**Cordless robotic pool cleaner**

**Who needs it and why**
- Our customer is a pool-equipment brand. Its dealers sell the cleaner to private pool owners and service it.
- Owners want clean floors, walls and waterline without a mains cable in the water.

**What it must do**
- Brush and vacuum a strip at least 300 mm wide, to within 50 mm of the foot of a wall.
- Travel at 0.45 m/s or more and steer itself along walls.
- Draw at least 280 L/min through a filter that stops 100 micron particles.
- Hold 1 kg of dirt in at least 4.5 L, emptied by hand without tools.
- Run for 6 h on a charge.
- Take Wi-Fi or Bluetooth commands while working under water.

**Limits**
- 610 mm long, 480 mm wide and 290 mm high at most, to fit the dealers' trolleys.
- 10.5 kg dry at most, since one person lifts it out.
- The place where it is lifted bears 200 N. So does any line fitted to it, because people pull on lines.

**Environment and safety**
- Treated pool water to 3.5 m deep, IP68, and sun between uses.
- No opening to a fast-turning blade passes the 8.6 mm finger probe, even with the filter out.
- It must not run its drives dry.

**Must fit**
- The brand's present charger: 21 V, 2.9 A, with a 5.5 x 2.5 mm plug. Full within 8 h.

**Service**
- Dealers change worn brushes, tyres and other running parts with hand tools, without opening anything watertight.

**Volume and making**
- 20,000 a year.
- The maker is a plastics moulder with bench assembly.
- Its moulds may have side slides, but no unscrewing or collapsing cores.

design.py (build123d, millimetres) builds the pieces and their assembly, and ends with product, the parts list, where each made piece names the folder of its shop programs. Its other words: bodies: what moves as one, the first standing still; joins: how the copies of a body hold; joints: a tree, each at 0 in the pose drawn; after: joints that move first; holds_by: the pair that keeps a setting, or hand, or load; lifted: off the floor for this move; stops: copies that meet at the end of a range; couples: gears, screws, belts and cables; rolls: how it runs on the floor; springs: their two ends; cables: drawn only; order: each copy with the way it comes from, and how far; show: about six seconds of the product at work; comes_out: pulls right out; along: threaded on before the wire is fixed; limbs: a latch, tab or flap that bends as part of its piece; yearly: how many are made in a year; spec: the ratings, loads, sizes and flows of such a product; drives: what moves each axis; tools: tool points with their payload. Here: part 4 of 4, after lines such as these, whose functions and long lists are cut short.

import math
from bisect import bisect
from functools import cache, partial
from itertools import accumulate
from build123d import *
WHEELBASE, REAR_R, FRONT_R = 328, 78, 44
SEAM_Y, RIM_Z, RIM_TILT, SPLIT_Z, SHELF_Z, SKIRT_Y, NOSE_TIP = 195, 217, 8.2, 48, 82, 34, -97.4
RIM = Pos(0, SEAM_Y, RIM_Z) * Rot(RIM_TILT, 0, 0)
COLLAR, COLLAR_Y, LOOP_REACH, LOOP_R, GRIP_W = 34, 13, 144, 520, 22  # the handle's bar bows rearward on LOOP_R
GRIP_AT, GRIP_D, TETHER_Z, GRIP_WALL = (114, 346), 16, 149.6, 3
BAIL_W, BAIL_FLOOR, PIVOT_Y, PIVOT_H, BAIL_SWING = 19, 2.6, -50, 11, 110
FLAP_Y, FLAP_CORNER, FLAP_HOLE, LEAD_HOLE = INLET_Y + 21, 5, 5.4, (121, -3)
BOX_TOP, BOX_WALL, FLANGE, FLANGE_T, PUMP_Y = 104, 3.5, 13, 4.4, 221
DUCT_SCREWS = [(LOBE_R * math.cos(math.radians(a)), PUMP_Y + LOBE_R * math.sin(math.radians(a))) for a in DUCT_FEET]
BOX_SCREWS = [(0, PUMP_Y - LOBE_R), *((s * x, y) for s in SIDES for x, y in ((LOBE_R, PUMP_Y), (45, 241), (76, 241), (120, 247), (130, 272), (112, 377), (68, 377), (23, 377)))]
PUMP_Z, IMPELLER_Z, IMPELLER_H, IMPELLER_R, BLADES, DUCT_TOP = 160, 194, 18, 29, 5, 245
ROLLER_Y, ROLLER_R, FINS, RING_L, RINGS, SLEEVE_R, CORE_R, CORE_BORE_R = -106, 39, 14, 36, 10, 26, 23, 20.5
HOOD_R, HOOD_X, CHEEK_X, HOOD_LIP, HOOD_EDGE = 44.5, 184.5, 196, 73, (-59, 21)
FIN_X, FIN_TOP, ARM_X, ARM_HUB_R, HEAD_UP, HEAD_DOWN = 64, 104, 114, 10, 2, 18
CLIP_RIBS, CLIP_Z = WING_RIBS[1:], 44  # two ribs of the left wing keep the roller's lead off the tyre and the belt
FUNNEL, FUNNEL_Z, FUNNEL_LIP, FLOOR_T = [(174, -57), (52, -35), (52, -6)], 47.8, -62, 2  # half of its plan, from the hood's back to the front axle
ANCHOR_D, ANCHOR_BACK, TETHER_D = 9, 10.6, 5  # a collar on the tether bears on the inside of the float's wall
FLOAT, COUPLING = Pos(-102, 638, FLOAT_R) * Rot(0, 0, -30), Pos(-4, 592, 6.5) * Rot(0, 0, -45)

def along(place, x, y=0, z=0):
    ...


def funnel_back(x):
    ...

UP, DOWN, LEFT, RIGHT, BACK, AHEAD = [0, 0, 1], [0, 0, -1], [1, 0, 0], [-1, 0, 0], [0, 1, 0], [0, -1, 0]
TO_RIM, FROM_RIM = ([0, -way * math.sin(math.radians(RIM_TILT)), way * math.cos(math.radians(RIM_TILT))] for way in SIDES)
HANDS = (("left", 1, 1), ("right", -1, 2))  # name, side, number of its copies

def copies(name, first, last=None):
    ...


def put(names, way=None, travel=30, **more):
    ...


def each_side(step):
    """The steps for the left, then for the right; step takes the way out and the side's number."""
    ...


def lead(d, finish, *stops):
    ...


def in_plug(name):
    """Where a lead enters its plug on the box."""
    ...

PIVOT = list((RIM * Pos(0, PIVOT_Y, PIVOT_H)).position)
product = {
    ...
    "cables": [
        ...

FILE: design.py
        lead(3.6, "black rubber", ((188.5, ROLLER_Y + 10, ROLLER_R), BACK, "head"), ((188.5, -62, 43.5), BACK, "head"), ((176.5, -50.5, 43.5), RIGHT, "head"),
             *(((x, round(funnel_back(x) + 2, 1), CLIP_Z), (-1, 0.18, 0), "head") for x in reversed(CLIP_RIBS)),
             ((130, -33, 38), (-0.3, 1, -0.1), "head"), ((*LEAD_HOLE, SHELF_Z - 5), UP), ((*LEAD_HOLE, SHELF_Z + 1), UP), ((116, 12, 102), (-0.3, 0.8, 0.5)),
             ((106, 70, 124), (0, 1, 0.15)), ((106, 228, 129), BACK), ((113, 276, 123), BACK), in_plug("roller")),
        lead(TETHER_D, "light grey rubber", (along(COUPLING, 26), (1, -1, 0)), ((14, 525, 2.6), (-0.5, -1, 0)), ((-70, 490, 2.6), RIGHT), ((-108, 525, 2.6), BACK), ((-52, 572, 2.6), LEFT), ((-6, 540, 7.6), (0.4, -1, 0)),
             ((50, 470, 2.6), (1, -0.4, 0)), ((104, 462, 40), (0.2, 0, 1)), ((114, 412, 158), (0, -1, 0.6)), ((114, 362, 173), AHEAD), ((*GRIP_AT, TETHER_Z + 8), DOWN), ((*GRIP_AT, TETHER_Z - 8), DOWN),
             ((106, 362, 121), (-0.5, 0.8, -0.3)), ((80, 373.5, 118), RIGHT), ((-84, 373.5, 123), RIGHT), in_plug("tether")),
        lead(TETHER_D, "light grey rubber", (along(COUPLING, -26), (-1, 1, 0)), (along(FLOAT, 22), (-0.87, 0.5, 0)), (along(FLOAT, ANCHOR_BACK), (-0.87, 0.5, 0))),
    ],
    "order": [
        put("Chassis-1"), put(copies("Flap", 2, 3), DOWN), put(copies("Flap strip", 2, 3), DOWN), put(copies("Flap screw", 4, 9), DOWN),
        *each_side(lambda out, k: [put(f"Bumper-{k}", out), put(copies("Bumper screw", 2 * k - 1, 2 * k), [-out[0], 0, 0], 20)]),
        {"group": "motor unit", "steps": [
            put("Motor box-1"),
            *each_side(lambda out, k: [put(f"Shaft seal-{k}", out), put([f"Drive motor-{k}", f"Drive motor shaft-{k}"], path=[[-52 * out[0], 0, 0], [0, 0, 90]]),
                                       put(copies("Sealing washer", 4 * k - 3, 4 * k), out), put(copies("Motor screw", 4 * k - 3, 4 * k), out)]),
            put("Battery-1", UP, 90), put(copies("Battery pad", 1, 2), UP), put("Box gasket-1", UP),
            {"group": "cover", "steps": [
                put("Box cover-1"), put("Shaft seal-3", UP), put("Shaft seal-4", UP), put(["Pump motor-1", "Pump motor shaft-1"], DOWN, 120), put(copies("Sealing washer", 9, 12), UP, 45), put(copies("Motor screw", 9, 12), UP, 50),
                put([*copies("Sensor socket", 1, 2), *copies("Lead socket", 1, 2), "Relief valve-1"], UP), put([*copies("Connector nut", 1, 4), "Valve nut-1"], DOWN),
                put(["Power button-1", "Mode button-1", "Status lamp-1", "Charging socket-1", "Water probe-1"], UP), put(["Button nut-1", *copies("Panel nut", 1, 2), "Socket nut-1", "Probe nut-1"], DOWN, 75),
                put("Main board-1", DOWN), put(copies("Board screw", 1, 4), DOWN)]},
            put("@cover", UP, 40), put(copies("Box screw", 1, len(BOX_SCREWS)), UP), put(copies("Flank screw", 1, 4), DOWN, 20),
            put("Impeller-1", UP), put("Impeller washer-1", UP), put("Impeller screw-1", UP), put("Duct-1", UP, 115), put(copies("Duct screw", 1, len(DUCT_SCREWS)), UP),
            put(copies("Tail trim", 1, 3), BACK)]},
        put("@motor unit", UP, 130), put(copies("Foot screw", 1, 3), DOWN),
        {"group": "brush head", "steps": [
            put("Hood-1"), put("Hood floor-1", DOWN), {"group": "cap", "steps": [put("Hood cap-1"), put("Cap trim-1", DOWN)]}, put("@cap", UP),
            {"group": "roller", "steps": [
                put(["Roller motor-1", "Roller motor shaft-1"]), put("Roller coupling-1", RIGHT), put("Roller core-1", RIGHT, 150), put("Roller pin-1", BACK, 50), put("Roller trim-1", RIGHT, 220),
                put("Roller bush-1", LEFT), put("Brush end ring-1", RIGHT, 370),
                *(put(f"Brush ring-{k}", RIGHT, 370 - RING_L * k) for k in range(1, RINGS - 1)), put("Brush end ring-2", RIGHT, 45), put("Roller bush-2", RIGHT)]},
            put("@roller", [0, -0.4, -1], 100), put("Squeegee-1", [0, 0, -1]), put("Left cheek-1", LEFT), put("Right cheek-1", RIGHT),
            *each_side(lambda out, k: [put(copies("Cheek screw", 3 * k - 2, 3 * k), out)])]},
        put("Head spring-1", DOWN), put("@brush head", AHEAD, 110, turn={"at": [0, 0, FRONT_R], "axis": LEFT, "angle": 12}), put("Front axle-1", LEFT, 380), put(copies("Axle clip", 1, 2), UP, 60), put("Grommet-2", UP),
        put(copies("End trim", 1, 2), UP, 60), put([*copies("Side trim", 1, 2), "Corner trim-1"], UP, 120),
        {"group": "filter", "steps": [put("Basket-1"), put("Flap-1", UP, 160), put("Flap strip-1", UP, 160), put(copies("Flap screw", 1, 3), UP, 160), put("Filter mesh-1", UP, 200),
                                      put("Basket bar-1", UP), *each_side(lambda out, k: [put(f"Bar screw-{k}", out)]), put("Basket lid-1", UP)]},
        put("@filter", UP, 220),
        {"group": "tail", "steps": [put("Rear shell-1"), put("Tether grip-1", UP), put("Grip nut-1", DOWN), put("Handle-1", TO_RIM), put(copies("Handle screw", 1, 4), FROM_RIM, 20)]},
        {"group": "nose", "steps": [
            put("Front shell-1"), put("Ultrasonic sensor-1", AHEAD), put("Sensor nut-1", BACK, 20), put("Ultrasonic sensor-2", RIGHT), put("Sensor nut-2", LEFT, 20),
            put("Lid-1", UP, 40), put("Grommet-1", TO_RIM), put("Bail-1", UP, 40, turn={"at": PIVOT, "axis": LEFT, "angle": 90}),
            *(put(f"Bail pin-{k}", path=[[-20 * s, 0, 0], [0, 0, -200]]) for _, s, k in HANDS)]},
        put([*copies("Sensor plug", 1, 2), *copies("Lead plug", 1, 2)], UP),  # both shells stand beside the chassis, on their leads
        put("@tail", UP, 200), put("@nose", UP, 200), put(copies("Shell screw", 1, 8), DOWN, 130), put("Port cap-1", UP),
        *each_side(lambda out, k: [
            {"group": f"axle {k}", "steps": [put(f"Axle plate-{k}"), put(f"Shaft bush-{k}", out), put(f"Rear axle-{k}", out, 60), put(f"Nut washer-{k}", [-out[0], 0, 0]), put(f"Axle nut-{k}", [-out[0], 0, 0])]},
            put(f"@axle {k}", out, 50), put(copies("Plate screw", 4 * k - 3, 4 * k), out), put(f"Pinion-{k}", out),
            {"group": f"rear wheel {k}", "steps": [put(f"Rear wheel-{k}"), put(f"Wheel bush-{2 * k - 1}", [-out[0], 0, 0]), put(f"Wheel bush-{2 * k}", out, 40), put(f"Rear tyre-{k}", out, 45)]},
            {"group": f"front wheel {k}", "steps": [put(f"Front wheel-{k}"), put(f"Front tyre-{k}", [-out[0], 0, 0], 35)]},
            {"group": f"belt {k}", "steps": [put(f"Belt cord-{k}"), put(f"Belt-{k}", in_place="poured")]},
            # The belt is laid round both pulleys on the bench, and the whole track slides onto its two axles
            {"group": f"track {k}", "steps": [put(f"@rear wheel {k}"), put(f"@belt {k}", [-out[0], 0, 0]), put(f"Front pulley-{k}", [-out[0], 0, 0]), put(f"@front wheel {k}", out)]},
            put(f"@track {k}", out, 90), put([f"Axle washer-{k}", f"Axle washer-{k + 2}"], out), put([f"Axle screw-{k}", f"Axle screw-{k + 2}"], out, 40),
            put(f"Wheel cover-{k}", out), put(copies("Wheel cover screw", 3 * k - 2, 3 * k), out), put(f"Hub cap-{k}", out)]),
        {"group": "float", "steps": [put("Float half-2"), put("Radio board-1", UP), put("Float anchor-1", UP), put("Float half-1", UP)]},
        put("@float", UP), put("Tether coupling-1", UP),
    ],
    "show": [
        {"move": {"roll": 250, "roller": 720, "impeller": 2160}, "seconds": 2, "steady": True},
        {"move": {"roll": 0, "roller": 1260, "impeller": 3960, "head": -HEAD_UP, "inlet flap": 45}, "seconds": 1.5, "steady": True},
        {"move": {"head": 0, "inlet flap": 0, "bail": BAIL_SWING}, "seconds": 1},
        {"move": {"lid": 260}, "seconds": 0.8}, {"move": {"basket": 190}, "seconds": 0.9},
    ],
    "spec": {"grams": 9400, "size": [430, None, 262], "volts": 18.5, "watts": 55, "ip": 68, "run_hours": 6,  # the mean draw, with the pump at part speed
             "loads": [{"on": "Handle-1", "newtons": 200, "way": UP, "at": list(along(RIM, 0, LOOP_REACH - 10, -COLLAR))}, {"in": "Motor box-1", "bar": 0.5},
                       {"on": "Tether grip-1", "newtons": 200, "way": UP, "at": [*GRIP_AT, TETHER_Z]},
                       *({"joint": f"{hand} rear wheel", "newton_metres": 3.6} for hand, _, _ in HANDS)],
             "flows": [{"of": "water", "bar": 0.08, "in": [0, FUNNEL_LIP + 10, HOOD_EDGE[1] + 12], "out": [12, PUMP_Y + 5, DUCT_TOP - 14], "open": {"inlet flap": 60}, "bore": 20}]},
}
